Laboratories and small process plants that blend or dose air and nitrogen need a controller that sits in the gas line, measures mass flow and holds the rate it is told to hold. They set it by voltage from existing control racks and leave it running all day. It must shut when power is lost. Users clean and recalibrate it about once a year, trim it from outside with the cover on, and expect to change a failed electrical actuator without opening the gas line.

The product is a thermal mass flow controller. It bolts to existing panels with two 8-32 UNC screws from below, on opposite corners of a 69 x 18 mm rectangle, with the tube axis 12.7 mm above the panel. Users run 1/4 in or 1/8 in tube. The rack cable has a 9-pin D connector with jack screws 25.0 mm apart, and carries +/-15 V and 0 to 5 V signals.

The maker is an instrument firm with machining, presswork, welding, clean assembly, electronics and calibration. Its suppliers cover castings, mouldings, sheet metal, springs, rubber, plating, heat treatment and standard fittings.

| Item | Target or limit |
|---|---|
| Full scale | 5 SLPM air |
| Pressure drop available | 0.5 to 1 bar |
| Line pressure | 60 bar, proof 90 bar |
| Error after calibration | 1.5% of full scale |
| Settling after a step | 2 s |
| Current at +15 V | under 250 mA |
| Surroundings | 0 to 60 °C, indoors |
| Length over tube nuts | 185 mm |
| Width | 32 mm |
| Height, cable plugged in | 130 mm |
| Mass with fittings | 700 g |
| Works cost | 260 euros |
| Volume | 3,000 a year |

The designer's answer:

**What the limits demand**

Full scale is 5 SLPM, or 0.108 g/s of air. The hardest flow case is the smallest drop: 0.5 bar gauge at the inlet and none at the outlet. The hardest case for the walls is 60 bar, with 90 bar at proof. I size for a 69 bar rating. These are line pressures; the valve itself works against 1 bar at most.

**Heating a sample of the gas**

Warming the whole flow by 60 K takes 0.108 g/s x 1.0 J/gK x 60 K = 6.5 W. The supply allows 15 V x 0.25 A = 3.75 W, so only a sample can be heated.

The sample runs through a 316L capillary of 0.9 mm outside and 0.6 mm bore, bent into an inverted U about 45 mm long. A heater sits in the middle of the crossbar with a sensing winding on each side. Flow carries heat downstream and unbalances the pair. Two aluminium halves hold both ends of the heated span at one temperature, and insulation pads keep draughts off.

The main stream needs a pressure drop proportional to flow. The bare 12 mm bore gives about 0.02 Pa, too little to drive the capillary. An orifice plate follows a square law, so the share would change with flow. I use 32 discs of 0.3 mm 316L, each with concentric slots 0.4 mm wide. The slots give about 82 mm of flow width over 9.6 mm. Wall friction is 12 x 1.82e-5 x 0.0096 x 60e-6 / (0.082 x 0.0004³), or 24 Pa; with end losses I estimate 36 Pa. The Reynolds number is about 140. On friction alone the split is about 640 to 1, so the capillary carries about 8 sccm; end losses raise its share with flow, which calibration must correct.

**Everything in one short block**

Each 10 mm of this 25.4 x 28.6 mm steel section weighs 58 g. A separate filter chamber 20 mm long, bored 12 mm, would take the mass to about 728 g and the length to about 187 mm, past both limits. So the disc pack loads through the inlet port, and a threaded retainer clamps it and carries a 40 micron screen. The block stays 76.3 mm long.

The sensor sits over the pack, with a tap on each side of it. A 6 mm duct leads on to a 2 mm riser into the valve pocket. Gas leaves down through the orifice into the outlet port.

The control board measures 40.7 x 58.5 mm. Laid flat it breaks the 32 mm width, so it stands upright above the sensor. A connector on top would put its cable hood, roughly 40 mm, above the 130 mm limit. It faces sideways over the valve instead.

**A valve that shuts by itself**

A motor-driven needle stays where it is when power fails. Its shaft also needs a sliding seal, and 60 bar pushes a 3 mm shaft out with 42 N. I choose a solenoid plunger inside a closed tube, where no seal slides.

Two flat springs of 0.12 mm 301 steel carry the 430 plunger 0.25 mm clear of the tube, so it has no rubbing guide. Together they give 2.3 N/mm. Preloaded 0.2 mm, they press the FKM seal on the lip with 0.46 N.

The orifice is 1.2 mm. At 0.13 mm lift its curtain is pi x 1.2 x 0.13 = 0.49 mm². Full scale at 0.5 bar needs 0.32 mm² before losses, or 0.49 mm² at a flow coefficient of 0.65. The stop is at 0.3 mm. A 3 mm orifice would add 0.7 N at 1 bar, and with preload and plunger weight would need 1.2 N.

I estimate the magnet's pull at 1 N with the valve shut and hot. Full scale needs 2.3 x 0.33 + 0.05 + 0.08 = 0.89 N. A preload 0.04 mm high makes it 0.98 N. The 0.9 mm air gap is wide so that the springs outgrow the magnet's pull and the plunger settles instead of snapping.

The coil has 1,520 turns of 0.17 mm wire, 59 ohm cold. At the 157 mA limit it drops 9.3 V, which leaves room for hot copper on a 15 V supply.

**Holding 60 bar round the plunger**

The stem tube is XM-19, a strong non-magnetic stainless steel, so the flux passes through it to the plunger. Its wall is 0.8 mm, and 69 bar gives a hoop stress of 38 MPa at the bore. A 430 pole is vacuum-brazed into its top.

The foot screws into the block on M22 x 1. At proof, 9 MPa on a 20.95 mm circle lifts it with 3.1 kN. Tightening to 15 N m gives about 15 / (0.2 x 0.022) = 3.4 kN. That is only 10% more, on an assumed friction, so the torque must be set from measured friction, and the proof test must confirm that it stays seated on the spacer ring.

With the rack cable and cover off, and the lead's plug and grommet drawn out, one nut frees the coil. That nut seats on the pole's shoulder, and a wave washer takes up the coil's play, so holding the coil adds only the washer's 30 N to the gas load on the tube.

**Where the money goes**

Machining goes where gas pressure or a fit needs it:
- The block and sensor case halves are milled. Straight drillings from the faces make all the block's passages.
- The retainer, orifice, spacer ring, plunger, stem and pole are turned, as are the soft-steel coil shell and flux washer.
- The discs are stamped: 96,000 a year pay for a die, and webs of 0.5 mm are wider than the foil is thick.
- Springs, pads and the sensor base are laser-cut; the base is then drilled and ground.

The housing and cover carry no pressure. Milling them from aluminium would spend machine time on every unit, so the cost aim points to plated PC-ABS mouldings with 0.5 degrees of draft. The bobbin is moulded in PBT-GF30.

Compression fittings, reducers, O-rings, screen, screws, connector and grommets are bought. The fitting takes 1/4 in tube directly, and a reducer in it takes 1/8 in.

**Building and opening it**

1. Clean the wetted pieces. Load the discs on a fork that lines up their bridges, then fit retainer, screen and port fittings.
2. Wind the capillary while straight, bend it, and laser-weld it into its base. Close the case round it and screw the sensor down.
3. Weld plunger, springs and spacer ring in a centring jig. Fit orifice, this armature, O-ring and brazed stem.
4. Proof and leak test.
5. Screw down the housing, fit the board, then the coil.
6. Calibrate, close the cover, and add the tube nuts and reducers.

The seam runs diagonally, so lifting the cover opens the board while the connector stays in the housing. Three holes in the cover reach the trimmers.

**Check against the brief**

- Full scale at 0.5 bar: the opening is enough by calculation, at 0.13 of 0.3 mm lift; the magnet's pull is to be tested, and the coil strengthened if it falls short.
- 1 bar drop: cracking the valve takes 0.46 + 0.05 + 0.16 = 0.67 N against the estimated 1 N. To be tested.
- 60 bar: to be tested. The stem foot is the closest wall. Taken as a plain disc 2.88 mm thick it sees about 98 MPa, ignoring its socket holes.
- 90 bar proof: to be tested; the same estimate gives 147 MPa, close to annealed 316L's yield of about 170 MPa. The plunger's bore roughly doubles that at its edge, to 2 x 147 = 294 MPa, which 316L would not bear. The stem is therefore XM-19, with a yield of about 380 MPa when annealed, or 380 / 294 = 1.3 times the estimate. The socket holes weaken the disc further, leaving 0.95 mm under their points; the stress there must be worked out, and the stem must pass proof, before release.
- Error and settling: to be tested.
- Supply: met, 3.2 W / 15 V = 213 mA.
- 0 to 60 °C: designed for -10 to 70 °C; to be tested.
- Length, width, height: met at 166.7, about 28 and 114.8 mm. The width is over the cover's band.
- Mass: met, 630 g.
- Cost: not costed; it must be priced against 260 euros. Moulded cases, stamped discs and bought fittings serve it.
- 3,000 a year: the processes suit it; capacity is to be tested.
- Panel, tube and cable interfaces: the fit is met, with 8-32 holes at 69 x 18 mm, axis at 12.7 mm, 1/4 and 1/8 in ends and jack posts 25.0 mm apart. Pin assignment and 0 to 5 V signals aren't shown and must be settled.
- Shut without power: met; preload tolerance keeps the spring force between 0.37 and 0.55 N, and upside down the plunger's weight takes off only 0.05 N.
- Running all day: open until the coil's steady temperature in 60 °C air is worked out.
- Yearly cleaning: not solved. The screen is pressed in over the retainer's key and needs a way to draw it out.

Trade-offs remain. The magnet has only about 0.1 N in hand at full scale, or 0.02 N at the highest preload; this stays open. I expect overshoot to grow with the pressure drop, and drops above 2 bar want a smaller orifice. FKM seals suit air and inert gases, not corrosive ones. A clogged sensor is exchanged whole, and the controller is then recalibrated.

design.py (build123d, millimetres) builds the pieces and their assembly, and ends with product, the parts list, where each made piece names the folder of its shop programs. Its other words: bodies: what moves as one, the first standing still; joins: how the copies of a body hold; joints: a tree, each at 0 in the pose drawn; after: joints that move first; stops: copies that meet at the end of a range; cables: drawn only; order: each copy with the way it comes from, and how far; show: about six seconds of the product at work; along: threaded on before the wire is fixed; bends: pressed aside as the other moves; in_place: wound, tied or threaded where it sits; yearly: how many are made in a year; spec: the ratings, loads, sizes and flows of such a product; harnesses: wires and cables with their ends, holds and runs, cut to length; fills: oil, gas, sand, potting or vacuum in a vessel, not drawn. Part 1 of 2:

FILE: design.py
"""Thermal mass flow controller, 5 SLPM air. Gas enters at +x and leaves at -x."""
from math import cos, radians, sin, tan

from build123d import *


# Threads: major diameter, pitch
PORT, PORT_PITCH = 14.29, 1.411  # 9/16-18 UNF
LARGE, LARGE_PITCH = 11.11, 1.27  # 7/16-20 UNF, 1/4 in compression fitting
SMALL, SMALL_PITCH = 7.94, 1.058  # 5/16-24 UNF, 1/8 in compression fitting
STUD, STUD_PITCH = 7.94, 0.794  # 5/16-32 UNEF, coil stud
MOUNT, MOUNT_PITCH = 4.17, 0.794  # 8-32 UNC
JACK, JACK_PITCH = 2.84, 0.635  # 4-40 UNC
FOOT, FOOT_PITCH = 22, 1  # valve stem
JET, JET_PITCH = 4, 0.5  # orifice
M3, M3_CORE, M3_CLEAR, M3_TAPPED, M3_DRILLED = 3, 2.5, 3.4, 6, 7.5
M2, M2_CORE, M2_CLEAR = 2, 1.6, 2.2

# Block
BLOCK_L, BLOCK_W, BLOCK_H, AXIS_Z, EDGE = 76.3, 25.4, 28.6, 12.7, 0.3
SEAT_D, SEAT_DEEP, SEAT_ANGLE, PORT_CORE = 15.7, 2.5, 12, 12.9  # SAE J1926-1 size 6 port
INLET_TAPPED, INLET_DRILLED = 19.8, 22  # full thread to 17.7, for the retainer
OUTLET_TAPPED, OUTLET_DRILLED = 14.9, 17.1  # full thread to the standard's 12.7
PACK_BORE, PACK_START, MAIN_BORE, MAIN_DEEP, DUCT_D, DUCT_DEEP = 12, 22.4, 10.2, 40, 6, 55.8
VALVE_X = -22
POCKET_D, POCKET_Z, POCKET_TAPPED, BOSS_D, JET_Z = 20.95, 22, 4.6, 14.6, 22.5
FEED_D, FEED_X = 2, VALVE_X + 5.4  # also the size of the sensor taps
JET_CORE, JET_TAPPED, JET_DRILLED, JET_GLAND, TAP_GLAND, GLAND_DEEP = 3.5, 5, 6.5, 5.8, 5.1, 0.78
MOUNTS = [(34.5, 9), (-34.5, -9)]
MOUNT_CORE, MOUNT_TAPPED, MOUNT_DRILLED = 3.4, 5, 6.5

# Laminar flow element: about 36 Pa at full scale, 640 parts to the capillary's one
DISC_D, DISC_T, DISCS = 11.9, 0.3, 32  # a disc more or less takes up the foil's tolerance
CHANNEL_W, CHANNEL_RADII, BRIDGE, SECTORS = 0.4, (1.2, 2.1, 3, 3.9, 4.8), 0.5, 3
PACK_END = PACK_START + DISCS * DISC_T
RETAINER_L, RETAINER_HEAD, RETAINER_NOSE, RETAINER_KEY = 9.7, 5.4, 11.8, 6
RETAINER_CUP, RETAINER_LEAD, BLEED_D, BLEED_Z = 3.5, 0.8, 1.5, 2.4
SCREEN_D, SCREEN_T, SCREEN_SEAT, SCREEN_DEEP = 10, 0.8, 9.9, 0.9

# Sensor: the heater runs 60 K over the case; full scale gives 2.2 K between the windings, 3.5 mV on the bridge
SENSOR_X, TAP_SPAN, SENSOR_L, SENSOR_W, BASE_T, CASE_H = 11.6, 18, 24, 19.6, 3.8, 16
SENSOR_SCREWS = [(x, y) for y in (7, -7) for x in (-9, 9)]
TAPS = [(-TAP_SPAN / 2, 0), (TAP_SPAN / 2, 0)]
TUBE_D, TUBE_BORE, TUBE_H, TUBE_BEND, TUBE_BED = 0.9, 0.6, 15, 3, 1  # 20 gauge capillary
WRAP_D, WRAP_L, WRAP_PITCH = 1.2, 2.8, 3.6  # heater and sensing windings
ROOM_W, ROOM_DEEP, ROOM_Z, ROOM_R, LEG_ROOM, LEG_FREE = 11, 3.2, 7.5, 2, 2, 7.5
PAD_W, PAD_H, PAD_T = 10.6, 7, 2  # 0.6 clear of the windings
WING_T, STRIP_W, STRIP_FRONT, STRIP_T, STRIP_LEAD_Y = 4, 12, -3.8, 1, -2
CASE_SCREWS = [(x, y) for y in (6.9, -6.9) for x in (-3.3, 3.3)]
TUBE_SOCKET, HEATER_OHMS, HEATER_AMPS, SENSE_AMPS = 0.95, 110, 0.04, 0.0014
CASE_Z = BLOCK_H + BASE_T

# Valve: 0.46 N on the seat; 0.13 of lift passes 5 SLPM at a drop of 0.5 bar; hot, it still opens against 3 bar
LIFT, FULL_LIFT, PRELOAD, SPRING_RATE = 0.3, 0.13, 0.2, 2.3  # lip, seal and ring are finished to keep the preload within 0.04
AIR_GAP = 0.9  # so wide that the springs outgrow the magnet's pull
JET_BORE, JET_SHANK, JET_NECK, JET_NECK_L = 1.2, 3.8, 3.2, 1
JET_AF, JET_HEAD_H, JET_LEAD, LIP_D, LIP_H = 7, 1.2, 0.4, 1.6, 0.5
PLUNGER_D, PLUNGER_L, TIP_H, COLLAR_D, COLLAR_H, SEAL_D, SEAL_T = 7.5, 16, 0.3, 8.8, 1.2, 4, 1.5
SPRING_D, SPRING_T, SPRING_HOLE, SLIT_W, SLIT_RADII, SLIT_ARC = 14.8, 0.12, 7.55, 0.4, (5, 6.4), 102
RECESS_D, RING_D, RING_BORE, RING_LIP, CHAMBER_D = 17.05, 17, 14.85, 0.3, 13.4
GLAND_H, LAND_D, LAND_H, FOOT_H = 1.15, 20.75, 2.5, 5.85  # the plain land clears the run-out of the pocket's thread
STEM_D, STEM_BORE, PINS, PIN_D, PIN_DEEP, PIN_SPAN = 9.6, 8, 4, 2.5, 1.8, 16.4
SPIGOT_D, SPIGOT_L, RELIEF_D, RELIEF_L = 7.96, 4, 6.8, 1.2
POLE_L = 13.7
LIP_Z = JET_Z + JET_HEAD_H + LIP_H
LEDGE_Z = LIP_Z + TIP_H - PRELOAD - POCKET_Z
RING_H = LEDGE_Z + COLLAR_H + RING_LIP
STEM_Z, POLE_Z = POCKET_Z + GLAND_H, LIP_Z + PLUNGER_L + AIR_GAP
RECESS_H, STEM_H = RING_H - GLAND_H, POLE_Z + SPIGOT_L - STEM_Z
CHAMBER_H = LIP_Z + TIP_H + COLLAR_H + SPRING_T + LIFT - STEM_Z  # its non-magnetic roof ends the lift

# Coil
SHELL_D, SHELL_H, SHELL_R, LEAD_H, LEAD_D = 25, 22, 2.5, 13.5, 3.2
SHELL_BORE, SHELL_ROOF, SHELL_HOLE, WASHER_SEAT, WASHER_D, WASHER_T = 23, 2, 9.8, 23.4, 23.3, 3
BOBBIN_D, BOBBIN_H, BOBBIN_BORE, BARREL_D, CHEEK, NOTCH_W = 22.8, 16.1, 10, 11.8, 1, 5
WINDING_D = 20.3  # leaves 1.35 inside the shell for the lead's 1.1 cores and their taped splices
WAVE_D, WAVE_BORE, WAVE_T, WAVE_H = 16, 10.2, 0.2, 0.8
GROMMET_D, GROMMET_H = 8.6, 3
GROMMET_HOLE, GROMMET_LIP = 5, 0.5
COIL_OHMS, COIL_AMPS = 59, 0.157  # cold; the driver's limit
NUT_AF, NUT_H, NUT_TURN = 14.3, 3.4, 8
COIL_Z, SPOOL_Z = STEM_Z + FOOT_H, WAVE_H + WASHER_T
POLE_SHOULDER = COIL_Z + SHELL_H - POLE_Z  # the nut seats here, so the tube bears only the wave washer's 30 N

# Housing and cover: both widen toward the seam
TOP_Z, BOX_X, BOX_L, BOX_W, BOX_R, DRAFT = 114.8, 14.5, 46.5, 24, 0.6, 0.5
WALL, ROOT_R = 1.8, 0.45
SEAM_X, SEAM_HIGH, SEAM_LOW, SEAM_ANGLE = -5, 107.3, 44.7, 58
RIM_X, RIM_L, RIM_W, RIM_H, RIM_DRAFT = 14.25, 47.5, 25.6, 2.8, 0.6
BAND_T, BAND_H, BAND_TOP = 1, 1.7, 112
LAP, LAP_TOP, LAP_PLAY = 0.7, 110, 0.2
MARK_D, MARK_DEEP, MARK_INSET = 3.4, 0.2, 2.2
POST_L, POST_W, POST_CORE, POST_TOP, LOCK_Z, LOCK_PILOT, LOCK_CLEAR = 8.4, 5.2, 2.8, 52.5, 49.8, 1.7, 2.4
RIB_X, RIB_T, RIB_Y, RIB_GRIP, RIB_PLAY = 26, 1.3, 4.4, 1.5, 0.25
FLOOR_SCREWS = [(BOX_X + x, y) for x in (-18.2, 18.2) for y in (-6.5, 6.5)]
LIMITER_D, LIMITER_SEAT = 4.2, 4.15
ENTRY_Y, ENTRY_Z, ENTRY_D, ENTRY_FLANGE, ENTRY_T = 4.6, 68.2, 8, 10.5, 1.5  # the coil lead's plug passes this hole
TRIMMERS, TRIM_Y, TRIM_D = (10.5, 2, -6.5), 2.8, 3.5  # zero, span and linearity, up from the connector's middle

# DE-9 connector (IEC 60807-3) and control board
DSUB_Z, JACK_SPAN, JACK_AF, JACK_H = 91.4, 25, 4.75, 4.5
FLANGE_L, FLANGE_W, FLANGE_T, DEE_L, DEE_W, DEE_H = 30.8, 12.5, 1, 17.8, 9.2, 5.9
PIN_PITCH, ROW_PITCH, ROW_X, LEG_X, LEG_HOLE, PIN_HOLE = 2.77, 2.84, 10.54, 9.12, 3.2, 1
BOARD_START, BOARD_END, BOARD_UP, BOARD_DOWN, BOARD_T = 0.8, 41.5, 19, 39.5, 1.6  # from the connector's middle
DSUB_PINS = [(row, (i - (4 - row) / 2) * PIN_PITCH) for row in (0, 1) for i in range(5 - row)]
WALL_X = BOX_X - BOX_L / 2 + WALL - (DSUB_Z - BLOCK_H) * tan(radians(DRAFT))
ON_WALL = Pos(WALL_X, 0, DSUB_Z) * Rot(0, -DRAFT, 0)
ON_ENTRY = ON_WALL * Pos(-WALL / 2, ENTRY_Y, ENTRY_Z - DSUB_Z) * Rot(0, 90, 0)
ON_BOARD = ON_WALL * Pos(FLANGE_T, FLANGE_W / 2 + BOARD_T, 0) * Rot(90, 0, 0)

# Tube fittings: lengths run outward from the block's end
FITTING_AF, FITTING_HEX, FITTING_L = 17.5, 7.4, 17.4
LARGE_TUBE, LARGE_AF, LARGE_NUT_AT, LARGE_NUT_L = 6.35, 14.3, 10.2, 13
SMALL_TUBE, SMALL_AF, SMALL_NUT_AT, SMALL_NUT_L = 3.18, 11.1, 32.8, 12.4
REDUCER_AT, REDUCER_STUB, REDUCER_HEX, REDUCER_L = 9.4, 16.5, 5, 30.5
CONE, LARGE_CONE, SMALL_CONE, SMALL_SOCKET = 20, 2.4, 1.8, 7
STUD_L, FERRULE_L, FRONT_L, BACK_L = 9.9, 5.4, 3.6, 1.4
CLOCKING = {"fitting": (44, 23), "large nut": (3, 33), "reducer": (50, 30), "small nut": (30, 3)}  # inlet, outlet
REDUCER_END = REDUCER_AT + REDUCER_L

UP = (Align.CENTER, Align.CENTER, Align.MIN)


def section(*points):
    """Half section of a round piece, from (diameter, z) points."""
    with BuildSketch(Plane.XZ) as s:
        Polygon(*[(d / 2, z) for d, z in points], align=None)
    return s.sketch.faces()


def drilled(*steps, point=140):
    """A hole down from z = 0 in (diameter, depth) steps; it ends in a point of that angle."""
    points, top = [(0, 0)], 0
    for d, depth in steps:
        points += [(d, -top), (d, -depth)]
        top = depth
    with BuildPart() as p:
        revolve(section(*points, (0, -top - d / 2 * tan(radians(90 - point / 2)))), Axis.Z)
    return p.part


def hexagon(af, z0, z1, face=0.98):
    """A hexagon with its corners chamfered at 30 degrees, from a face of that share of its size."""
    fall = af * (1.2 - face) / 2 * tan(radians(30))
    with BuildPart() as p:
        with BuildSketch(Plane.XY.offset(z0)):
            RegularPolygon(af / 2, 6, major_radius=False)
        extrude(amount=z1 - z0)
        revolve(section((0, z0), (face * af, z0), (1.2 * af, z0 + fall), (1.2 * af, z1 - fall), (face * af, z1), (0, z1)),
                Axis.Z, mode=Mode.INTERSECT)
    return p.part


def ring(outer, inner, height):
    with BuildPart() as p:
        with BuildSketch():
            Circle(outer / 2)
            Circle(inner / 2, mode=Mode.SUBTRACT)
        extrude(amount=height)
    return p.part


def port(side, out=0, turn=0):
    """A place on the inlet's (1) or outlet's (-1) axis, z outward."""
    corner = (0, -cos(radians(turn)), sin(radians(turn)))
    return Plane((side * (BLOCK_L / 2 + out), 0, AXIS_Z), x_dir=corner, z_dir=(side, 0, 0)).location


def seat_d(depth):
    return SEAT_D - 2 * depth * tan(radians(SEAT_ANGLE))


# Flow path

def make_block():
    with BuildPart() as p:
        Box(BLOCK_L, BLOCK_W, BLOCK_H, align=UP)
        chamfer(p.edges(), EDGE)
        with Locations(port(1)):
            add(drilled((PORT, INLET_TAPPED), (PORT_CORE, INLET_DRILLED), point=118), mode=Mode.SUBTRACT)  # its cone leads the discs in
            add(drilled((PACK_BORE, PACK_END), point=180), mode=Mode.SUBTRACT)
            add(drilled((MAIN_BORE, MAIN_DEEP)), mode=Mode.SUBTRACT)
            add(drilled((DUCT_D, DUCT_DEEP)), mode=Mode.SUBTRACT)
        with Locations(port(-1)):
            add(drilled((PORT, OUTLET_TAPPED), (PORT_CORE, OUTLET_DRILLED), point=180), mode=Mode.SUBTRACT)
        with Locations(port(1, -SEAT_DEEP), port(-1, -SEAT_DEEP)):
            Cone(seat_d(SEAT_DEEP) / 2, SEAT_D / 2, SEAT_DEEP, align=UP, mode=Mode.SUBTRACT)
        with Locations((VALVE_X, 0, BLOCK_H)):
            add(drilled((FOOT, POCKET_TAPPED), (POCKET_D, BLOCK_H - POCKET_Z), point=180), mode=Mode.SUBTRACT)
        with Locations((VALVE_X, 0, POCKET_Z)):
            Cylinder(BOSS_D / 2, JET_Z - POCKET_Z, align=UP)  # locates the spacer ring
        with Locations((VALVE_X, 0, JET_Z)):
            add(drilled((JET_GLAND, GLAND_DEEP), (JET, JET_TAPPED), (JET_CORE, JET_DRILLED)), mode=Mode.SUBTRACT)
        with Locations((FEED_X, 0, JET_Z)):
            add(drilled((FEED_D, JET_Z - AXIS_Z)), mode=Mode.SUBTRACT)
        with Locations((SENSOR_X, 0, BLOCK_H)), Locations(*TAPS):
            add(drilled((TAP_GLAND, GLAND_DEEP), (FEED_D, BLOCK_H - AXIS_Z - DUCT_D / 2)), mode=Mode.SUBTRACT)
        with Locations((0, 0, BLOCK_H)), Locations(*FLOOR_SCREWS, *[(SENSOR_X + x, y) for x, y in SENSOR_SCREWS]):
            add(drilled((M3, M3_TAPPED), (M3_CORE, M3_DRILLED)), mode=Mode.SUBTRACT)
        with Locations(*MOUNTS):
            add(drilled((MOUNT, MOUNT_TAPPED), (MOUNT_CORE, MOUNT_DRILLED)), rotation=(180, 0, 0), mode=Mode.SUBTRACT)
    return p.part


def channel_arc(radius):
    """Degrees between the end centres of one laminar channel."""
    return 360 / SECTORS - (BRIDGE + CHANNEL_W) / radians(radius)


def make_laminar_disc():
    """Concentric channels stay open through the stack however the discs are turned."""
    with BuildPart() as p:
        with BuildSketch():
            Circle(DISC_D / 2)
            for radius in CHANNEL_RADII:
                with BuildLine(mode=Mode.PRIVATE):
                    arc = CenterArc((0, 0), radius, -channel_arc(radius) / 2, channel_arc(radius))
                with PolarLocations(0, SECTORS):
                    SlotArc(arc, CHANNEL_W, mode=Mode.SUBTRACT)
        extrude(amount=DISC_T)
    return p.part


def make_retainer():
    """Its nose clamps the discs' rims; the cross hole feeds the upstream sensor tap."""
    neck, lead = RETAINER_L - RETAINER_HEAD, RETAINER_LEAD
    with BuildPart() as p:
        revolve(section((MAIN_BORE, 0), (RETAINER_NOSE, 0), (RETAINER_NOSE, neck), (PORT - 2 * lead, neck), (PORT, neck + lead),
                        (PORT, RETAINER_L), (0, RETAINER_L), (0, RETAINER_CUP), (MAIN_BORE, RETAINER_CUP)), Axis.Z)
        with BuildSketch():
            RegularPolygon(RETAINER_KEY / 2, 6, major_radius=False)
        extrude(amount=RETAINER_L, mode=Mode.SUBTRACT)
        with Locations((0, 0, RETAINER_L)):
            Hole(SCREEN_SEAT / 2, SCREEN_DEEP)
        with Locations((0, 0, BLEED_Z)):
            Cylinder(BLEED_D / 2, PORT, rotation=(90, 0, 0), mode=Mode.SUBTRACT)
    return p.part


def make_screen():
    with BuildPart() as p:
        with BuildSketch():
            Circle(SCREEN_D / 2)
            with Locations(*[at for at in GridLocations(1.4, 1.4, 5, 5).local_locations if at.position.length < 3.5]):
                Rectangle(1, 1, mode=Mode.SUBTRACT)  # woven mesh
        extrude(amount=SCREEN_T)
    return p.part


# Sensor

def make_sensor_base():
    with BuildPart() as p:
        Box(SENSOR_L, SENSOR_W, BASE_T, align=UP)
        with Locations(*SENSOR_SCREWS):
            Hole(M3_CLEAR / 2)
        with Locations(*CASE_SCREWS):
            Hole(M2 / 2)
        with Locations(*TAPS):
            Hole(TUBE_SOCKET / 2)
    return p.part


def hairpin(d):
    """A rod along the capillary's inverted U."""
    x = TAP_SPAN / 2
    with BuildPart() as p:
        with BuildLine(Plane.XZ):
            FilletPolyline((-x, 0), (-x, TUBE_H), (x, TUBE_H), (x, 0), radius=TUBE_BEND)
        with BuildSketch(), Locations((-x, 0)):
            Circle(d / 2)
        sweep()
    return p.part


def make_capillary():
    with BuildPart() as p:
        add(hairpin(TUBE_D))
        add(hairpin(TUBE_BORE), mode=Mode.SUBTRACT)
    return p.part


def make_heater_winding():
    return ring(WRAP_D, TUBE_D, WRAP_L)


def make_sensing_winding():
    return ring(WRAP_D, TUBE_D, WRAP_L)


def make_sensor_case():
    """One of two like halves: they hold both ends of the heated span at one temperature."""
    with BuildPart() as p:
        for length, thickness in ((SENSOR_L, WING_T), (STRIP_W, SENSOR_W / 2)):  # clear of the screws that seal the base
            Box(length, thickness, CASE_H, align=(Align.CENTER, Align.MIN, Align.MIN))
        with BuildSketch(Plane.XZ), Locations((0, ROOM_Z + CASE_H / 2)):
            RectangleRounded(ROOM_W, CASE_H, ROOM_R)
        extrude(amount=-ROOM_DEEP, mode=Mode.SUBTRACT)
        with Locations((0, 0, -BASE_T)):
            add(hairpin(TUBE_BED), mode=Mode.SUBTRACT)
        with Locations(*TAPS):
            Cylinder(LEG_ROOM / 2, LEG_FREE, align=UP, mode=Mode.SUBTRACT)  # the legs stand free above their welds
            with Locations((0, 0, LEG_FREE)):
                Sphere(LEG_ROOM / 2, mode=Mode.SUBTRACT)
        with Locations(*CASE_SCREWS[:2]):
            Hole(M2_CLEAR / 2)
    return p.part


def make_insulation_pad():
    with BuildPart() as p:
        with BuildSketch():
            RectangleRounded(PAD_W, PAD_H, ROOM_R)
        extrude(amount=PAD_T)
    return p.part


def make_terminal_board():
    with BuildPart() as p:
        with Locations((0, STRIP_FRONT)):
            Box(STRIP_W, SENSOR_W / 2 - STRIP_FRONT, STRIP_T, align=(Align.CENTER, Align.MIN, Align.MIN))
        with Locations(*CASE_SCREWS[:2]):
            Hole(M2_CLEAR / 2)
    return p.part


# Valve

def make_orifice():
    with BuildPart() as p:
        with BuildSketch():
            RegularPolygon(JET_AF / 2, 6, major_radius=False)
        extrude(amount=JET_HEAD_H)
        revolve(section((0, -JET_SHANK), (JET - 2 * JET_LEAD, -JET_SHANK), (JET, JET_LEAD - JET_SHANK), (JET, -JET_NECK_L),
                        (JET_NECK, -JET_NECK_L), (JET_NECK, 0), (0, 0)), Axis.Z)
        with Locations((0, 0, JET_HEAD_H)):
            Cone(LIP_D / 2 + LIP_H, LIP_D / 2, LIP_H, align=UP)
        Hole(JET_BORE / 2)
    return p.part


def make_plunger():
    with BuildPart() as p:
        Cylinder(PLUNGER_D / 2, PLUNGER_L, align=UP)
        chamfer(p.edges().sort_by(Axis.Z)[-1], EDGE)
        with Locations((0, 0, TIP_H)):
            Cylinder(COLLAR_D / 2, COLLAR_H, align=UP)
        Cylinder(SEAL_D / 2, SEAL_T, align=UP, mode=Mode.SUBTRACT)
    return p.part


def make_seat_seal():
    with BuildPart() as p:
        Cylinder(SEAL_D / 2, SEAL_T, align=UP)
    return p.part


def make_flat_spring():
    """Three curved arms: 1.15 N/mm along the axis, 500 across. One on each side of the collar holds the plunger 0.25 clear of the stem.
    Drawn free: the collar lifts both hubs by the preload."""
    inner, outer = SLIT_RADII
    with BuildPart() as p:
        with BuildSketch():
            Circle(SPRING_D / 2)
            Circle(SPRING_HOLE / 2, mode=Mode.SUBTRACT)
            for radius, start in ((inner, -SLIT_ARC), (outer, 0)):
                with BuildLine(mode=Mode.PRIVATE):
                    arc = CenterArc((0, 0), radius, start, SLIT_ARC)
                with PolarLocations(0, 3):
                    SlotArc(arc, SLIT_W, mode=Mode.SUBTRACT)
            with PolarLocations((inner + outer) / 2, 3):
                Rectangle(outer - inner, SLIT_W, mode=Mode.SUBTRACT)
        extrude(amount=SPRING_T)
    return p.part


def make_spacer_ring():
    """Its ledge, as thick as the plunger's collar, carries both springs' rims; the stem seats on its top, clear of them."""
    ledge = LEDGE_Z + COLLAR_H
    with BuildPart() as p:
        revolve(section((RING_BORE, 0), (RING_D, 0), (RING_D, RING_H - EDGE), (RING_D - 2 * EDGE, RING_H), (RING_BORE, RING_H),
                        (RING_BORE, ledge), (CHAMBER_D, ledge), (CHAMBER_D, LEDGE_Z), (RING_BORE, LEDGE_Z)), Axis.Z)
    return p.part


def make_stem_tube():
    lead = (FOOT - LAND_D) / 2
    with BuildPart() as p:
        revolve(section((RECESS_D + 2 * EDGE, 0), (LAND_D, 0), (LAND_D, LAND_H - lead), (FOOT, LAND_H), (FOOT, FOOT_H),
                        (STEM_D, FOOT_H), (STEM_D, STEM_H), (STEM_BORE, STEM_H), (STEM_BORE, CHAMBER_H), (CHAMBER_D, CHAMBER_H),
                        (CHAMBER_D, RECESS_H), (RECESS_D, RECESS_H), (RECESS_D, EDGE)), Axis.Z)
        with Locations((0, 0, FOOT_H)), PolarLocations(PIN_SPAN / 2, PINS):
            add(drilled((PIN_D, PIN_DEEP)), mode=Mode.SUBTRACT)  # for a pin socket
    return p.part


def make_pole():
    thread, lead = POLE_SHOULDER + RELIEF_L, (STUD - RELIEF_D) / 2
    with BuildPart() as p:
        revolve(section((0, 0), (SPIGOT_D - 2 * EDGE, 0), (SPIGOT_D, EDGE), (SPIGOT_D, SPIGOT_L), (STEM_D, SPIGOT_L),
                        (STEM_D, POLE_SHOULDER), (RELIEF_D, POLE_SHOULDER), (RELIEF_D, thread), (STUD, thread),
                        (STUD, POLE_L - lead), (RELIEF_D, POLE_L), (0, POLE_L)), Axis.Z)
    return p.part


def make_bobbin():
    """Its cheeks centre it in the shell; their notches pass the lead's cores and the potting."""
    rim, wide = CHEEK - 0.15, BOBBIN_BORE + 2 * BOBBIN_H * tan(radians(DRAFT))
    with BuildPart() as p:
        revolve(section((wide, 0), (BOBBIN_D, 0), (BOBBIN_D, rim), (BARREL_D, CHEEK), (BARREL_D, BOBBIN_H - CHEEK),
                        (BOBBIN_D, BOBBIN_H - rim), (BOBBIN_D, BOBBIN_H), (BOBBIN_BORE, BOBBIN_H)), Axis.Z)
        with Locations((-BOBBIN_D / 2, 0)):
            Box(BOBBIN_D - WINDING_D, NOTCH_W, BOBBIN_H, align=UP, mode=Mode.SUBTRACT)
    return p.part


def make_valve_winding():
    return ring(WINDING_D, BARREL_D, BOBBIN_H - 2 * CHEEK)


def make_coil_shell():
    with BuildPart() as p:
        Cylinder(SHELL_D / 2, SHELL_H, align=UP)
        fillet(p.edges().sort_by(Axis.Z)[-1], SHELL_R)
        Cylinder(SHELL_BORE / 2, SHELL_H - SHELL_ROOF, align=UP, mode=Mode.SUBTRACT)
        Cylinder(WASHER_SEAT / 2, SPOOL_Z, align=UP, mode=Mode.SUBTRACT)
        Hole(SHELL_HOLE / 2)
        with BuildSketch(Plane.YZ), Locations((0, LEAD_H)):
            Circle(GROMMET_HOLE / 2)
        extrude(amount=-SHELL_D, mode=Mode.SUBTRACT)
    return p.part


def make_flux_washer():
    with BuildPart() as p:
        Cylinder(WASHER_D / 2, WASHER_T, align=UP)
        chamfer(p.edges().sort_by(Axis.Z)[-1], EDGE / 2)
        Hole(SHELL_HOLE / 2)
    return p.part


# Housing and cover, both drawn from the middle of the block's underside

def under_seam(offset, top):
    """All that lies under the diagonal seam moved by an offset, up to the height top."""
    slope, low = radians(SEAM_ANGLE), SEAM_LOW + offset
    knees = [(SEAM_X + (SEAM_HIGH - z) / tan(slope) + offset / sin(slope), z) for z in (low, top)]
    with BuildPart() as p:
        with BuildSketch(Plane.XZ):
            Polygon((-BLOCK_L, 0), (BLOCK_L, 0), (BLOCK_L, low), *knees, (-BLOCK_L, top), align=None)
        extrude(amount=BLOCK_L, both=True)
    return p.part


def flared(closed, mouth, inset=0):
    """The drafted box from its closed end to its mouth; inset by the wall, the room inside."""
    way = 1 if mouth > closed else -1
    with BuildPart() as p:
        for z in (closed + way * inset, mouth):
            grow = 2 * (abs(z - closed) * tan(radians(DRAFT)) - inset)
            with BuildSketch(Plane.XY.offset(z)), Locations((BOX_X, 0)):
                Rectangle(BOX_L + grow, BOX_W + grow)
        loft(ruled=True)
        fillet(p.edges().group_by(Axis.Z)[1], BOX_R)
        if inset:
            fillet(p.faces().sort_by(Axis.Z)[0 if way > 0 else -1].edges(), ROOT_R)
    return p.part


def rim(grow, lean):
    """The outline on which housing and cover meet, drafted about the seam: it widens upward (lean 1) or downward (-1)."""
    draft = lean * tan(radians(RIM_DRAFT))
    with BuildPart() as p:
        for z in (BLOCK_H, TOP_Z):
            corners = []
            for end, level in ((1, SEAM_LOW), (-1, SEAM_HIGH)):
                x = RIM_X + end * (RIM_L / 2 + grow + (z - level) * draft)
                y = RIM_W / 2 + grow + (z - SEAM_HIGH + (x - SEAM_X) * tan(radians(SEAM_ANGLE))) * draft
                corners += [(x, -end * y), (x, end * y)]
            with BuildSketch(Plane.XY.offset(z)):
                Polygon(*corners, align=None)
        loft(ruled=True)
        fillet(p.edges().group_by(Axis.Z)[1], BOX_R)
    return p.part


def rebate():
    """The room in the cover's band that takes the housing's rim."""
    with BuildPart() as p:
        add(rim(LAP_PLAY, -1))
        add(under_seam(LAP, LAP_TOP), mode=Mode.INTERSECT)
    return p.part


def post_hollow():
    """Cores the post of the cover screw out from below."""
    with BuildPart() as p:
        with BuildSketch(Plane.XY.offset(BLOCK_H)), Locations((cover_x(BLOCK_H) - WALL - POST_L / 2, 0)):
            SlotCenterToCenter(POST_L - POST_W, POST_CORE)
        extrude(amount=SEAM_LOW - BLOCK_H, taper=2 * DRAFT)
    return p.part


def board_rib(root, edge):
    """A rib from floor or roof, notched for the board's edge."""
    way = 1 if edge > root else -1
    back = BOX_W / 2 - WALL / 2
    with BuildPart() as p:
        with BuildSketch(Plane.XY.offset(root)), Locations((RIB_X, (RIB_Y + back) / 2)):
            Rectangle(RIB_T, back - RIB_Y)
        extrude(amount=edge - root + way * RIB_GRIP, taper=DRAFT)
        with Locations((RIB_X, (FLANGE_W + BOARD_T) / 2, edge + way * RIB_GRIP)):
            Box(2 * RIB_T, BOARD_T + 2 * RIB_PLAY, 2 * (RIB_GRIP + RIB_PLAY), mode=Mode.SUBTRACT)
    return p.part


def board_z(y):
    """Height of the board's edge at the ribs."""
    return DSUB_Z + y + (RIB_X - WALL_X) * tan(radians(DRAFT))


def dee(grow):
    """Outline of the DE-9 shell, long side toward +x."""
    width, length = DEE_W + 2 * grow, DEE_L + 0.8 + 2 * grow
    with BuildSketch() as s:
        Trapezoid(length, width, 80, rotation=90)
        fillet(s.vertices(), 2.6 + grow)
    return s.sketch


def wall_openings(reach):
    """Connector, jack posts and coil lead, through the wall that faces the valve."""
    with BuildPart() as p:
        with BuildSketch(Plane.YZ.offset(WALL_X + 1)):
            with Locations((0, DSUB_Z)):
                add(dee(0.3), rotation=180)
                with GridLocations(0, JACK_SPAN, 1, 2):
                    Circle(LEG_HOLE / 2)
            with Locations((ENTRY_Y, ENTRY_Z)):
                Circle(ENTRY_D / 2)
        extrude(amount=-reach)
    return p.part


def lock_hole(d, reach):
    """For the cover screw, at the inlet end."""
    with BuildPart() as p:
        with BuildSketch(Plane.YZ.offset(BOX_X + BOX_L / 2 - WALL - POST_L)), Locations((0, LOCK_Z)):
            Circle(d / 2)
        extrude(amount=reach)
    return p.part


def cover_holes(reach):
    """For the cover screw, and for a driver to reach the trimmers."""
    with BuildPart() as p:
        add(lock_hole(LOCK_CLEAR, reach))
        with BuildSketch(Plane.YZ.offset(BOX_X + BOX_L / 2 - 2 * WALL)), Locations(*[(TRIM_Y, board_z(y)) for y in TRIMMERS]):
            Circle(TRIM_D / 2)
        extrude(amount=reach)
    return p.part


def cover_x(z):
    """The cover's outer face at the inlet end."""
    return BOX_X + BOX_L / 2 + (TOP_Z - z) * tan(radians(DRAFT))


def make_housing():
    floor = BLOCK_H + WALL
    with BuildPart() as p:
        add(rim(0, 1))
        add(under_seam(-RIM_H, SEAM_HIGH), mode=Mode.SUBTRACT)
        add(flared(BLOCK_H, TOP_Z))
        add(under_seam(LAP, LAP_TOP), mode=Mode.INTERSECT)
        add(flared(BLOCK_H, TOP_Z, WALL), mode=Mode.SUBTRACT)
        with BuildSketch(Plane.XY.offset(floor)), Locations((cover_x(floor) - WALL - POST_L / 2, 0)):
            RectangleRounded(POST_L, POST_W, BOX_R)
        extrude(amount=POST_TOP - floor, taper=DRAFT)
        add(post_hollow(), mode=Mode.SUBTRACT)
        add(board_rib(floor, board_z(-BOARD_DOWN)))
        with BuildSketch(Plane.XY.offset(BLOCK_H)):
            with Locations((SENSOR_X, 0)):
                RectangleRounded(SENSOR_L + 0.6, SENSOR_W + 0.6, BOX_R)
            with Locations(*FLOOR_SCREWS):
                Circle(LIMITER_SEAT / 2)
        extrude(amount=WALL + ROOT_R, mode=Mode.SUBTRACT)
        add(wall_openings(2 * WALL), mode=Mode.SUBTRACT)
        add(lock_hole(LOCK_PILOT, 2 * POST_L), mode=Mode.SUBTRACT)
    return p.part


def make_cover():
    with BuildPart() as p:
        add(rim(BAND_T, -1))
        add(under_seam(BAND_H, BAND_TOP), mode=Mode.INTERSECT)
        add(flared(TOP_Z, BLOCK_H))
        fillet(p.edges().group_by(Axis.Z)[-1], EDGE)
        add(under_seam(0, SEAM_HIGH), mode=Mode.SUBTRACT)
        add(flared(TOP_Z, BLOCK_H, WALL), mode=Mode.SUBTRACT)
        add(rebate(), mode=Mode.SUBTRACT)
        add(board_rib(TOP_Z - WALL, board_z(BOARD_UP)))
        add(cover_holes(2 * POST_L), mode=Mode.SUBTRACT)
        with Locations((BOX_X, 0, TOP_Z)), GridLocations(BOX_L - 2 * MARK_INSET, BOX_W - 2 * MARK_INSET, 2, 2):
            Cylinder(MARK_D / 2, 2 * MARK_DEEP, mode=Mode.SUBTRACT)
    return p.part


def make_control_board():
    with BuildPart() as p:
        with Locations(((BOARD_START + BOARD_END) / 2, (BOARD_UP - BOARD_DOWN) / 2)):
            Box(BOARD_END - BOARD_START, BOARD_UP + BOARD_DOWN, BOARD_T, align=UP)
        with Locations((LEG_X, 0)), GridLocations(0, JACK_SPAN, 1, 2):
            Hole(LEG_HOLE / 2)
        with Locations(*[(ROW_X - row * ROW_PITCH, y) for row, y in DSUB_PINS]):
            Hole(PIN_HOLE / 2)
    return p.part


# Bought parts

def make_d_connector():
    """Right-angle plug with threaded inserts and board locks, in the board's coordinates."""
    face = Plane((-FLANGE_T, 0, BOARD_T + FLANGE_W / 2), x_dir=(0, 0, 1), z_dir=(-1, 0, 0))
    with BuildPart() as p:
        with BuildSketch(face):
            RectangleRounded(FLANGE_W, FLANGE_L, 1)
        extrude(amount=-4.5)
        with Locations((6, 0, BOARD_T)):
            Box(12, FLANGE_L, 2.5, align=UP)
            Box(12, DEE_L, FLANGE_W - 2, align=UP)
        with BuildSketch(face):
            add(dee(0))
            add(dee(-0.4), mode=Mode.SUBTRACT)
            with Locations(*[((0.5 - row) * ROW_PITCH, y) for row, y in DSUB_PINS]):
                Circle(0.5)
        extrude(amount=DEE_H)
        with BuildSketch(face), GridLocations(0, JACK_SPAN, 1, 2):
            Circle(JACK / 2)
        extrude(amount=-4.5, mode=Mode.SUBTRACT)
        with BuildSketch(Plane.XY.offset(BOARD_T)):
            with Locations(*[(ROW_X - row * ROW_PITCH, y) for row, y in DSUB_PINS]):
                Circle(PIN_HOLE / 2 - 0.1)
            with Locations((LEG_X, 0)), GridLocations(0, JACK_SPAN, 1, 2):
                Circle(LEG_HOLE / 2 - 0.1)
        extrude(amount=-BOARD_T - 1.2)
    return p.part


def make_jack_post():
    with BuildPart() as p:
        add(hexagon(JACK_AF, 0, JACK_H))
        with Locations((0, 0, -6)):
            Cylinder(JACK / 2, 6, align=UP)
        with Locations((0, 0, JACK_H)):
            Hole(JACK / 2, JACK_H - 1)
    return p.part


def mouth(tube, depth):
    """Diameter at the mouth of a ferrule's cone."""
    return tube + 2 * depth * tan(radians(CONE))


def make_port_fitting():
    """SAE J1926 size 6 stud to 1/4 in compression end."""
    with BuildPart() as p:
        revolve(section((0, -STUD_L), (PORT - 1.6, -STUD_L), (PORT, 0.8 - STUD_L), (PORT, -SEAT_DEEP), (12.1, -SEAT_DEEP), (12.1, 1),
                        (9.4, 1), (9.4, LARGE_NUT_AT), (LARGE, LARGE_NUT_AT + 0.8), (LARGE, FITTING_L), (0, FITTING_L)), Axis.Z)
        add(hexagon(FITTING_AF, 0, FITTING_HEX, face=1.12))
        revolve(section((0, -STUD_L), (7.1, -STUD_L), (7.1, 0), (4.8, 1), (4.8, REDUCER_AT), (LARGE_TUBE, REDUCER_AT),
                        (LARGE_TUBE, FITTING_L - LARGE_CONE), (mouth(LARGE_TUBE, LARGE_CONE), FITTING_L), (0, FITTING_L)),
                Axis.Z, mode=Mode.SUBTRACT)
    return p.part


def make_reducer():
    """1/4 in tube stub to 1/8 in compression end."""
    neck, stop = SMALL_NUT_AT - REDUCER_AT, REDUCER_L - SMALL_SOCKET
    with BuildPart() as p:
        revolve(section((0, 0), (LARGE_TUBE, 0), (LARGE_TUBE, neck), (SMALL, neck + 0.8), (SMALL, REDUCER_L), (0, REDUCER_L)), Axis.Z)
        add(hexagon(SMALL_AF, REDUCER_STUB, REDUCER_STUB + REDUCER_HEX))
        revolve(section((0, 0), (4.3, 0), (4.3, REDUCER_STUB), (2.3, REDUCER_STUB + 1), (2.3, stop), (SMALL_TUBE, stop),
                        (SMALL_TUBE, REDUCER_L - SMALL_CONE), (mouth(SMALL_TUBE, SMALL_CONE), REDUCER_L), (0, REDUCER_L)),
                Axis.Z, mode=Mode.SUBTRACT)
    return p.part


def ferrule(tube, cone, length):
    outer = mouth(tube, cone + 1)
    with BuildPart() as p:
        revolve(section((tube, 0), (outer, cone + 1), (outer, length), (tube, length)), Axis.Z)
    return p.part


def tube_nut(af, length, collar, thread, shoulder, tube):
    with BuildPart() as p:
        Cylinder(af / 2 - 0.4, length, align=UP)
        chamfer(p.edges().sort_by(Axis.Z)[-1], 0.9)
        add(hexagon(af, 0, length - collar))
        Cylinder(thread / 2, shoulder, align=UP, mode=Mode.SUBTRACT)
        Hole(tube / 2 + 0.05)
    return p.part


def make_coil_nut():
    with BuildPart() as p:
        add(hexagon(NUT_AF, 0, NUT_H))
        Hole(STUD / 2)
    return p.part


def make_wave_washer():
    """Three waves, at the working height; 1.23 high when free."""
    wave, turns = (WAVE_H - WAVE_T) / 2, [radians(a) for a in range(0, 360, 10)]
    rims = [Edge.make_spline([(d / 2 * cos(a), d / 2 * sin(a), wave + wave * cos(3 * a)) for a in turns], periodic=True)
            for d in (WAVE_BORE, WAVE_D)]
    with BuildPart() as p:
        extrude(Face.make_surface_from_curves(*rims), amount=WAVE_T, dir=(0, 0, 1))
    return p.part


def make_grommet():
    """As it sits in the shell's curved wall, in the shell's coordinates."""
    axis = Plane((0, 0, LEAD_H), z_dir=(-1, 0, 0))
    with BuildPart() as p:
        with BuildSketch(axis):
            Circle(GROMMET_D / 2)
        extrude(amount=SHELL_D / 2 + GROMMET_H)
        fillet(p.edges().sort_by(Axis.X)[0], 1.8)
        Cylinder(SHELL_BORE / 2 - GROMMET_LIP, SHELL_H, align=UP, mode=Mode.SUBTRACT)
        add(make_coil_shell(), mode=Mode.SUBTRACT)
        with BuildSketch(axis):
            Circle(LEAD_D / 2)
        extrude(amount=SHELL_D, mode=Mode.SUBTRACT)
    return p.part


def make_entry_grommet():
    """Drawn free: the wall spreads its flanges by 0.3."""
    with BuildPart() as p:
        with Locations((0, 0, ENTRY_T), (0, 0, -ENTRY_T)):
            Cylinder(ENTRY_FLANGE / 2, ENTRY_T)
        fillet(p.edges().filter_by(GeomType.CIRCLE), 0.4 * ENTRY_T)
        Cylinder(ENTRY_D / 2, ENTRY_T)
        Hole(LEAD_D / 2)
    return p.part


def o_ring(bore, cord):
    with BuildPart() as p:
        Torus((bore + cord) / 2, cord / 2)
    return p.part


def cap_screw(d, length, head, key):
    with BuildPart() as p:
        revolve(section((0, -length), (0.8 * d, -length), (d, 0.1 * d - length), (d, 0), (head, 0), (head, 0.9 * d),
                        (head - 0.2 * d, d), (0, d)), Axis.Z)
        with BuildSketch(Plane.XY.offset(d)):
            RegularPolygon(key / 2, 6, major_radius=False)
        extrude(amount=-0.55 * d, mode=Mode.SUBTRACT)
    return p.part


def make_cover_screw():
    with BuildPart() as p:
        revolve(section((0, -9.5), (0.4, -9.5), (2.2, -7.7), (2.2, 0), (4.2, 0), (4.2, 1.1), (2.8, 1.8), (0, 1.8)), Axis.Z)
        with BuildSketch(Plane.XY.offset(1.8)):
            Rectangle(2.2, 0.5)
            Rectangle(0.5, 2.2)
        extrude(amount=-1, mode=Mode.SUBTRACT)
    return p.part


def both_ends(out, name=None):
    return [port(side, out, turn) for side, turn in zip((1, -1), CLOCKING.get(name, (0, 0)))]


def on_valve(z):
    return Pos(VALVE_X, 0, z)


def on_sensor(x, y, z):
    return Pos(SENSOR_X + x, y, z)


def on_capillary(x):
    return on_sensor(x - WRAP_L / 2, 0, BLOCK_H + TUBE_H) * Rot(0, 90, 0)

FERRULE_AT, FRONT_AT = FITTING_L - LARGE_CONE, REDUCER_END - SMALL_CONE
LARGE_SHOULDER, SMALL_SHOULDER = FERRULE_AT + FERRULE_L - LARGE_NUT_AT, FRONT_AT + FRONT_L + BACK_L - SMALL_NUT_AT

if __name__ == "__main__":
    disc, case, pad, sensing = make_laminar_disc(), make_sensor_case(), make_insulation_pad(), make_sensing_winding()
    fitting, reducer, jack = make_port_fitting(), make_reducer(), make_jack_post()
    large_nut = tube_nut(LARGE_AF, LARGE_NUT_L, 1.8, LARGE, LARGE_SHOULDER, LARGE_TUBE)
    small_nut = tube_nut(SMALL_AF, SMALL_NUT_L, 3.4, SMALL, SMALL_SHOULDER, SMALL_TUBE)
    large_ferrule, front = ferrule(LARGE_TUBE, LARGE_CONE, FERRULE_L), ferrule(SMALL_TUBE, SMALL_CONE, FRONT_L)
    back, port_seal, tap_seal = ring(5.2, SMALL_TUBE, BACK_L), o_ring(11.9, 1.98), o_ring(3, 1)
    m3x8, m3x6 = (cap_screw(M3, length, 5.5, 2.5) for length in (8, 6))
    m2x20, m2x18 = (cap_screw(M2, length, 3.8, 1.5) for length in (20, 18))
    spring, limiter = make_flat_spring(), ring(LIMITER_D, M3_CLEAR, WALL)
    halves = [on_sensor(0, 0, CASE_Z) * Rot(0, 0, turn) for turn in (0, 180)]
    assembly = Compound(children=[
        Location() * make_block(),  # Block-1
        *[port(1, i * DISC_T - PACK_END) * disc for i in range(DISCS)],  # Laminar disc
        port(1, -PACK_START) * make_retainer(),  # Retainer-1
        port(1, RETAINER_L - SCREEN_DEEP - PACK_START) * make_screen(),  # Inlet screen-1
        *[at * port_seal for at in both_ends(-1)],  # Port O-ring
        *[at * fitting for at in both_ends(0, "fitting")],  # Port fitting
        *[at * large_ferrule for at in both_ends(FERRULE_AT)],  # Large ferrule
        *[at * large_nut for at in both_ends(LARGE_NUT_AT, "large nut")],  # Large tube nut
        *[at * reducer for at in both_ends(REDUCER_AT, "reducer")],  # Reducer
        *[at * front for at in both_ends(FRONT_AT)],  # Front ferrule
        *[at * back for at in both_ends(FRONT_AT + FRONT_L)],  # Back ferrule
        *[at * small_nut for at in both_ends(SMALL_NUT_AT, "small nut")],  # Small tube nut
        port(1, REDUCER_END - SMALL_SOCKET) * ring(SMALL_TUBE, 1.6, 20),  # Supply tube-1
        *[on_sensor(x, y, BLOCK_H - GLAND_DEEP / 2) * tap_seal for x, y in TAPS],  # Tap O-ring
        on_sensor(0, 0, BLOCK_H) * make_sensor_base(),  # Sensor base-1
        on_sensor(0, 0, BLOCK_H) * make_capillary(),  # Capillary-1
        on_capillary(0) * make_heater_winding(),  # Heater winding-1
        *[on_capillary(x) * sensing for x in (WRAP_PITCH, -WRAP_PITCH)],  # Sensing winding
        *[at * case for at in halves],  # Sensor case
        *[at * Pos(0, ROOM_DEEP, ROOM_Z + PAD_H / 2) * Rot(90, 0, 0) * pad for at in halves],  # Insulation pad
        on_sensor(0, 0, CASE_Z + CASE_H) * make_terminal_board(),  # Terminal board-1
        *[on_sensor(x, y, CASE_Z + CASE_H + STRIP_T) * m2x20 for x, y in CASE_SCREWS[:2]],  # Terminal board screw
        *[on_sensor(x, y, CASE_Z + CASE_H) * m2x18 for x, y in CASE_SCREWS[2:]],  # Case screw
        *[on_sensor(x, y, CASE_Z) * m3x8 for x, y in SENSOR_SCREWS],  # Sensor screw
        on_valve(JET_Z - GLAND_DEEP / 2) * o_ring(3.5, 1),  # Orifice O-ring-1
        on_valve(JET_Z) * make_orifice(),  # Orifice-1
        on_valve(POCKET_Z) * make_spacer_ring(),  # Spacer ring-1
        on_valve(LIP_Z) * make_plunger(),  # Plunger-1
        on_valve(LIP_Z) * make_seat_seal(),  # Seat seal-1
        *[on_valve(POCKET_Z + LEDGE_Z + z) * spring for z in (COLLAR_H, -SPRING_T)],  # Flat spring
        on_valve(POCKET_Z + GLAND_H / 2) * o_ring(18, 1.5),  # Stem O-ring-1
        on_valve(STEM_Z) * make_stem_tube(),  # Stem tube-1
        on_valve(POLE_Z) * make_pole(),  # Pole-1
        on_valve(COIL_Z) * make_wave_washer(),  # Wave washer-1
        on_valve(COIL_Z + WAVE_H) * make_flux_washer(),  # Flux washer-1
        on_valve(COIL_Z + SPOOL_Z) * make_bobbin(),  # Bobbin-1
        on_valve(COIL_Z + SPOOL_Z + CHEEK) * make_valve_winding(),  # Valve winding-1
        on_valve(COIL_Z) * make_coil_shell(),  # Coil shell-1
        on_valve(COIL_Z) * make_grommet(),  # Grommet-1
        on_valve(COIL_Z + SHELL_H) * Rot(0, 0, NUT_TURN) * make_coil_nut(),  # Coil nut-1
        Location() * make_housing(),  # Housing-1
        *[Pos(x, y, BLOCK_H) * limiter for x, y in FLOOR_SCREWS],  # Compression limiter
        *[Pos(x, y, BLOCK_H + WALL) * m3x6 for x, y in FLOOR_SCREWS],  # Housing screw
        ON_ENTRY * make_entry_grommet(),  # Entry grommet-1
        ON_BOARD * make_control_board(),  # Control board-1
        ON_BOARD * make_d_connector(),  # D connector-1
        *[ON_WALL * Pos(-WALL, 0, z) * Rot(0, -90, 0) * jack for z in (JACK_SPAN / 2, -JACK_SPAN / 2)],  # Jack post
        Location() * make_cover(),  # Cover-1
        Pos(cover_x(LOCK_Z), 0, LOCK_Z) * Rot(0, 90, 0) * make_cover_screw(),  # Cover screw-1
    ])


def made(folder, material, finish, **more):
    return {"folder": folder, "material": material, "finish": finish, **more}


def bought(name, material, finish, grams, **more):
    return {"bought": name, "material": material, "finish": finish, "grams": grams, **more}


def thread(male, d, pitch, start, end, at=Location()):
    return {"male": male, "d": d, "pitch": pitch, "from": list((at * Pos(0, 0, start)).position), "to": list((at * Pos(0, 0, end)).position)}


def put(way, travel, *copies):
    return {"put": list(copies), "from": way, "travel": travel}


def copies(name, count):
    return [f"{name}-{i + 1}" for i in range(count)]


def group(name, first, *steps):
    return {"group": name, "steps": [{"put": [first]}, *steps]}


ABOVE, BELOW, INLET, OUTLET, FRONT, BACK = [0, 0, 1], [0, 0, -1], [1, 0, 0], [-1, 0, 0], [0, -1, 0], [0, 1, 0]
ENDS = ((1, INLET), (2, OUTLET))
L316, S316, S430, SOFT_STEEL, STAINLESS = ("stainless steel 316L", "stainless steel 316", "stainless steel 430",
                                           "free-cutting steel 11SMnPb30", "stainless steel")
WRAPS = {"down": ("Sensing winding-2", -WRAP_PITCH, "J1", ("DOWN", "GND")), "heater": ("Heater winding-1", 0, "J2", ("GND", "HEAT")),
         "up": ("Sensing winding-1", WRAP_PITCH, "J3", ("UP", "GND"))}
LEAD_Z, MOUTH_X = COIL_Z + LEAD_H, BLOCK_L / 2 + REDUCER_END - SMALL_SOCKET - 1

product = {
    "name": "Thermal mass flow controller",
    "yearly": 3000,
    "pieces": {
        "Block": made("block", L316, STAINLESS, threads=[
            thread(False, PORT, PORT_PITCH, -SEAT_DEEP, -INLET_TAPPED, port(1)),
            thread(False, PORT, PORT_PITCH, -SEAT_DEEP, -OUTLET_TAPPED, port(-1)),
            thread(False, FOOT, FOOT_PITCH, 0, -POCKET_TAPPED, on_valve(BLOCK_H)),
            thread(False, JET, JET_PITCH, -GLAND_DEEP, -JET_TAPPED, on_valve(JET_Z)),
            *[thread(False, MOUNT, MOUNT_PITCH, 0, MOUNT_TAPPED, Pos(x, y)) for x, y in MOUNTS]]),
        "Laminar disc": made("laminar_disc", L316, STAINLESS),
        "Retainer": made("retainer", L316, STAINLESS, threads=[thread(True, PORT, PORT_PITCH, RETAINER_L, RETAINER_L - RETAINER_HEAD)]),
        "Sensor base": made("sensor_base", L316, STAINLESS),
        "Capillary": made("capillary", L316, STAINLESS),
        "Sensing winding": made("sensing_winding", "copper winding", "copper"),
        "Sensor case": made("sensor_case", "aluminium 6061-T6", "aluminium"),
        "Insulation pad": made("insulation_pad", "ceramic fibre board", "white felt"),
        "Terminal board": made("terminal_board", "FR4", "green plastic"),
        "Orifice": made("orifice", L316, STAINLESS, threads=[thread(True, JET, JET_PITCH, -JET_NECK_L, -JET_SHANK)]),
        "Spacer ring": made("spacer_ring", L316, STAINLESS),
        "Plunger": made("plunger", S430, STAINLESS),  # like the pole, the weldable low-sulphur grade
        "Seat seal": made("seat_seal", "rubber FKM", "black rubber"),
        "Flat spring": made("flat_spring", "stainless spring steel 301", STAINLESS, flexible=True),
        "Stem tube": made("stem_tube", "stainless steel XM-19", STAINLESS, threads=[thread(True, FOOT, FOOT_PITCH, FOOT_H, LAND_H)]),
        "Pole": made("pole", S430, STAINLESS, threads=[thread(True, STUD, STUD_PITCH, POLE_SHOULDER + RELIEF_L, POLE_L)]),
        "Flux washer": made("flux_washer", SOFT_STEEL, "zinc steel"),
        "Bobbin": made("bobbin", "PBT-GF30", "black plastic"),
        "Valve winding": made("valve_winding", "copper winding", "copper"),
        "Coil shell": made("coil_shell", SOFT_STEEL, "#1d1c21 paint"),
        "Housing": made("housing", "PC-ABS", "nickel"),
        "Cover": made("cover", "PC-ABS", "nickel"),
        "Control board": made("control_board", "FR4", "green plastic"),
        "Heater winding": bought("enamelled nichrome heater wire 0.04, 42 turns, 110 ohm, 4.4 V 0.18 W", "nichrome", "#7a4a22 paint", 0.002),
        "Inlet screen": bought("rimmed wire mesh filter disc 10 x 0.8, 40 micron", S316, STAINLESS, 0.3),
        "Port fitting": bought("compression fitting body, 1/4 in tube x 9/16-18 SAE", S316, STAINLESS, 26, threads=[
            thread(True, PORT, PORT_PITCH, -SEAT_DEEP, -STUD_L), thread(True, LARGE, LARGE_PITCH, LARGE_NUT_AT, FITTING_L)]),
        "Large ferrule": bought("compression ferrule 1/4 in", S316, STAINLESS, 0.9),
        "Large tube nut": bought("compression nut 1/4 in, 7/16-20, dry lubricated", S316, "#2b2b35 paint", 9, threads=[
            thread(False, LARGE, LARGE_PITCH, 0, LARGE_SHOULDER)]),  # its coat is a dry lubricant film
        "Reducer": bought("compression reducer, 1/4 in stub x 1/8 in tube", S316, STAINLESS, 8, threads=[
            thread(True, SMALL, SMALL_PITCH, SMALL_NUT_AT - REDUCER_AT, REDUCER_L)]),
        "Front ferrule": bought("compression front ferrule 1/8 in", S316, STAINLESS, 0.2),
        "Back ferrule": bought("compression back ferrule 1/8 in", S316, STAINLESS, 0.15),
        "Small tube nut": bought("compression nut 1/8 in, 5/16-24", S316, STAINLESS, 5.5, threads=[
            thread(False, SMALL, SMALL_PITCH, 0, SMALL_SHOULDER)]),
        "Supply tube": bought("PFA tube 1/8 in", "PFA", "clear", 0.25),  # a stub of the user's low-pressure line
        "Port O-ring": {"bought": "ORING 11.9x1.98", "material": "rubber FKM"},
        "Tap O-ring": {"bought": "ORING 3x1", "material": "rubber FKM"},
        "Orifice O-ring": {"bought": "ORING 3.5x1", "material": "rubber FKM"},
        "Stem O-ring": {"bought": "ORING 18x1.5", "material": "rubber FKM"},  # 90 Shore A, for a gap of 0.1 at 69 bar
        "Grommet": bought("rubber strain relief grommet for a 5 mm hole, 3.2 mm cable", "rubber", "black rubber", 0.25),
        "Entry grommet": bought("rubber strain relief grommet for an 8 mm hole, 3.2 mm cable", "rubber", "black rubber", 0.35, flexible=True),
        "Wave washer": bought("wave spring washer 10 x 16 x 0.2, for 10 mm shaft, 30 N", "spring steel", "bright steel", 0.187, flexible=True),
        "Coil nut": bought("thin hexagon nut 5/16-32, 9/16 across flats", "steel", "zinc steel", 3.3, threads=[
            thread(False, STUD, STUD_PITCH, 0, NUT_H)]),
        "Compression limiter": bought("compression limiter M3, 3.4 x 4.2 x 1.8", "brass", "brass", 0.07),
        "D connector": bought("D-sub 9 plug, right angle, 4-40 inserts, 3 A", "steel", "zinc steel", 9, threads=[
            thread(False, JACK, JACK_PITCH, 0, 4.5, Pos(-FLANGE_T, y, BOARD_T + FLANGE_W / 2) * Rot(0, 90, 0))
            for y in (JACK_SPAN / 2, -JACK_SPAN / 2)]),
        "Jack post": bought("D-sub jack screw 4-40", "steel", "nickel", 0.8, threads=[
            thread(True, JACK, JACK_PITCH, 0, -6), thread(False, JACK, JACK_PITCH, JACK_H, 1)]),
        "Sensor screw": {"bought": "ISO4762 M3x8", "finish": STAINLESS},
        "Housing screw": {"bought": "ISO4762 M3x6", "finish": STAINLESS},
        "Terminal board screw": {"bought": "ISO4762 M2x20", "finish": STAINLESS},
        "Case screw": {"bought": "ISO4762 M2x18", "finish": STAINLESS},
        "Cover screw": {"bought": "TAPPING 2.2x9.5"},
    },
    "bodies": {"frame": [], "plunger": ["Plunger-1", "Seat seal-1"]},
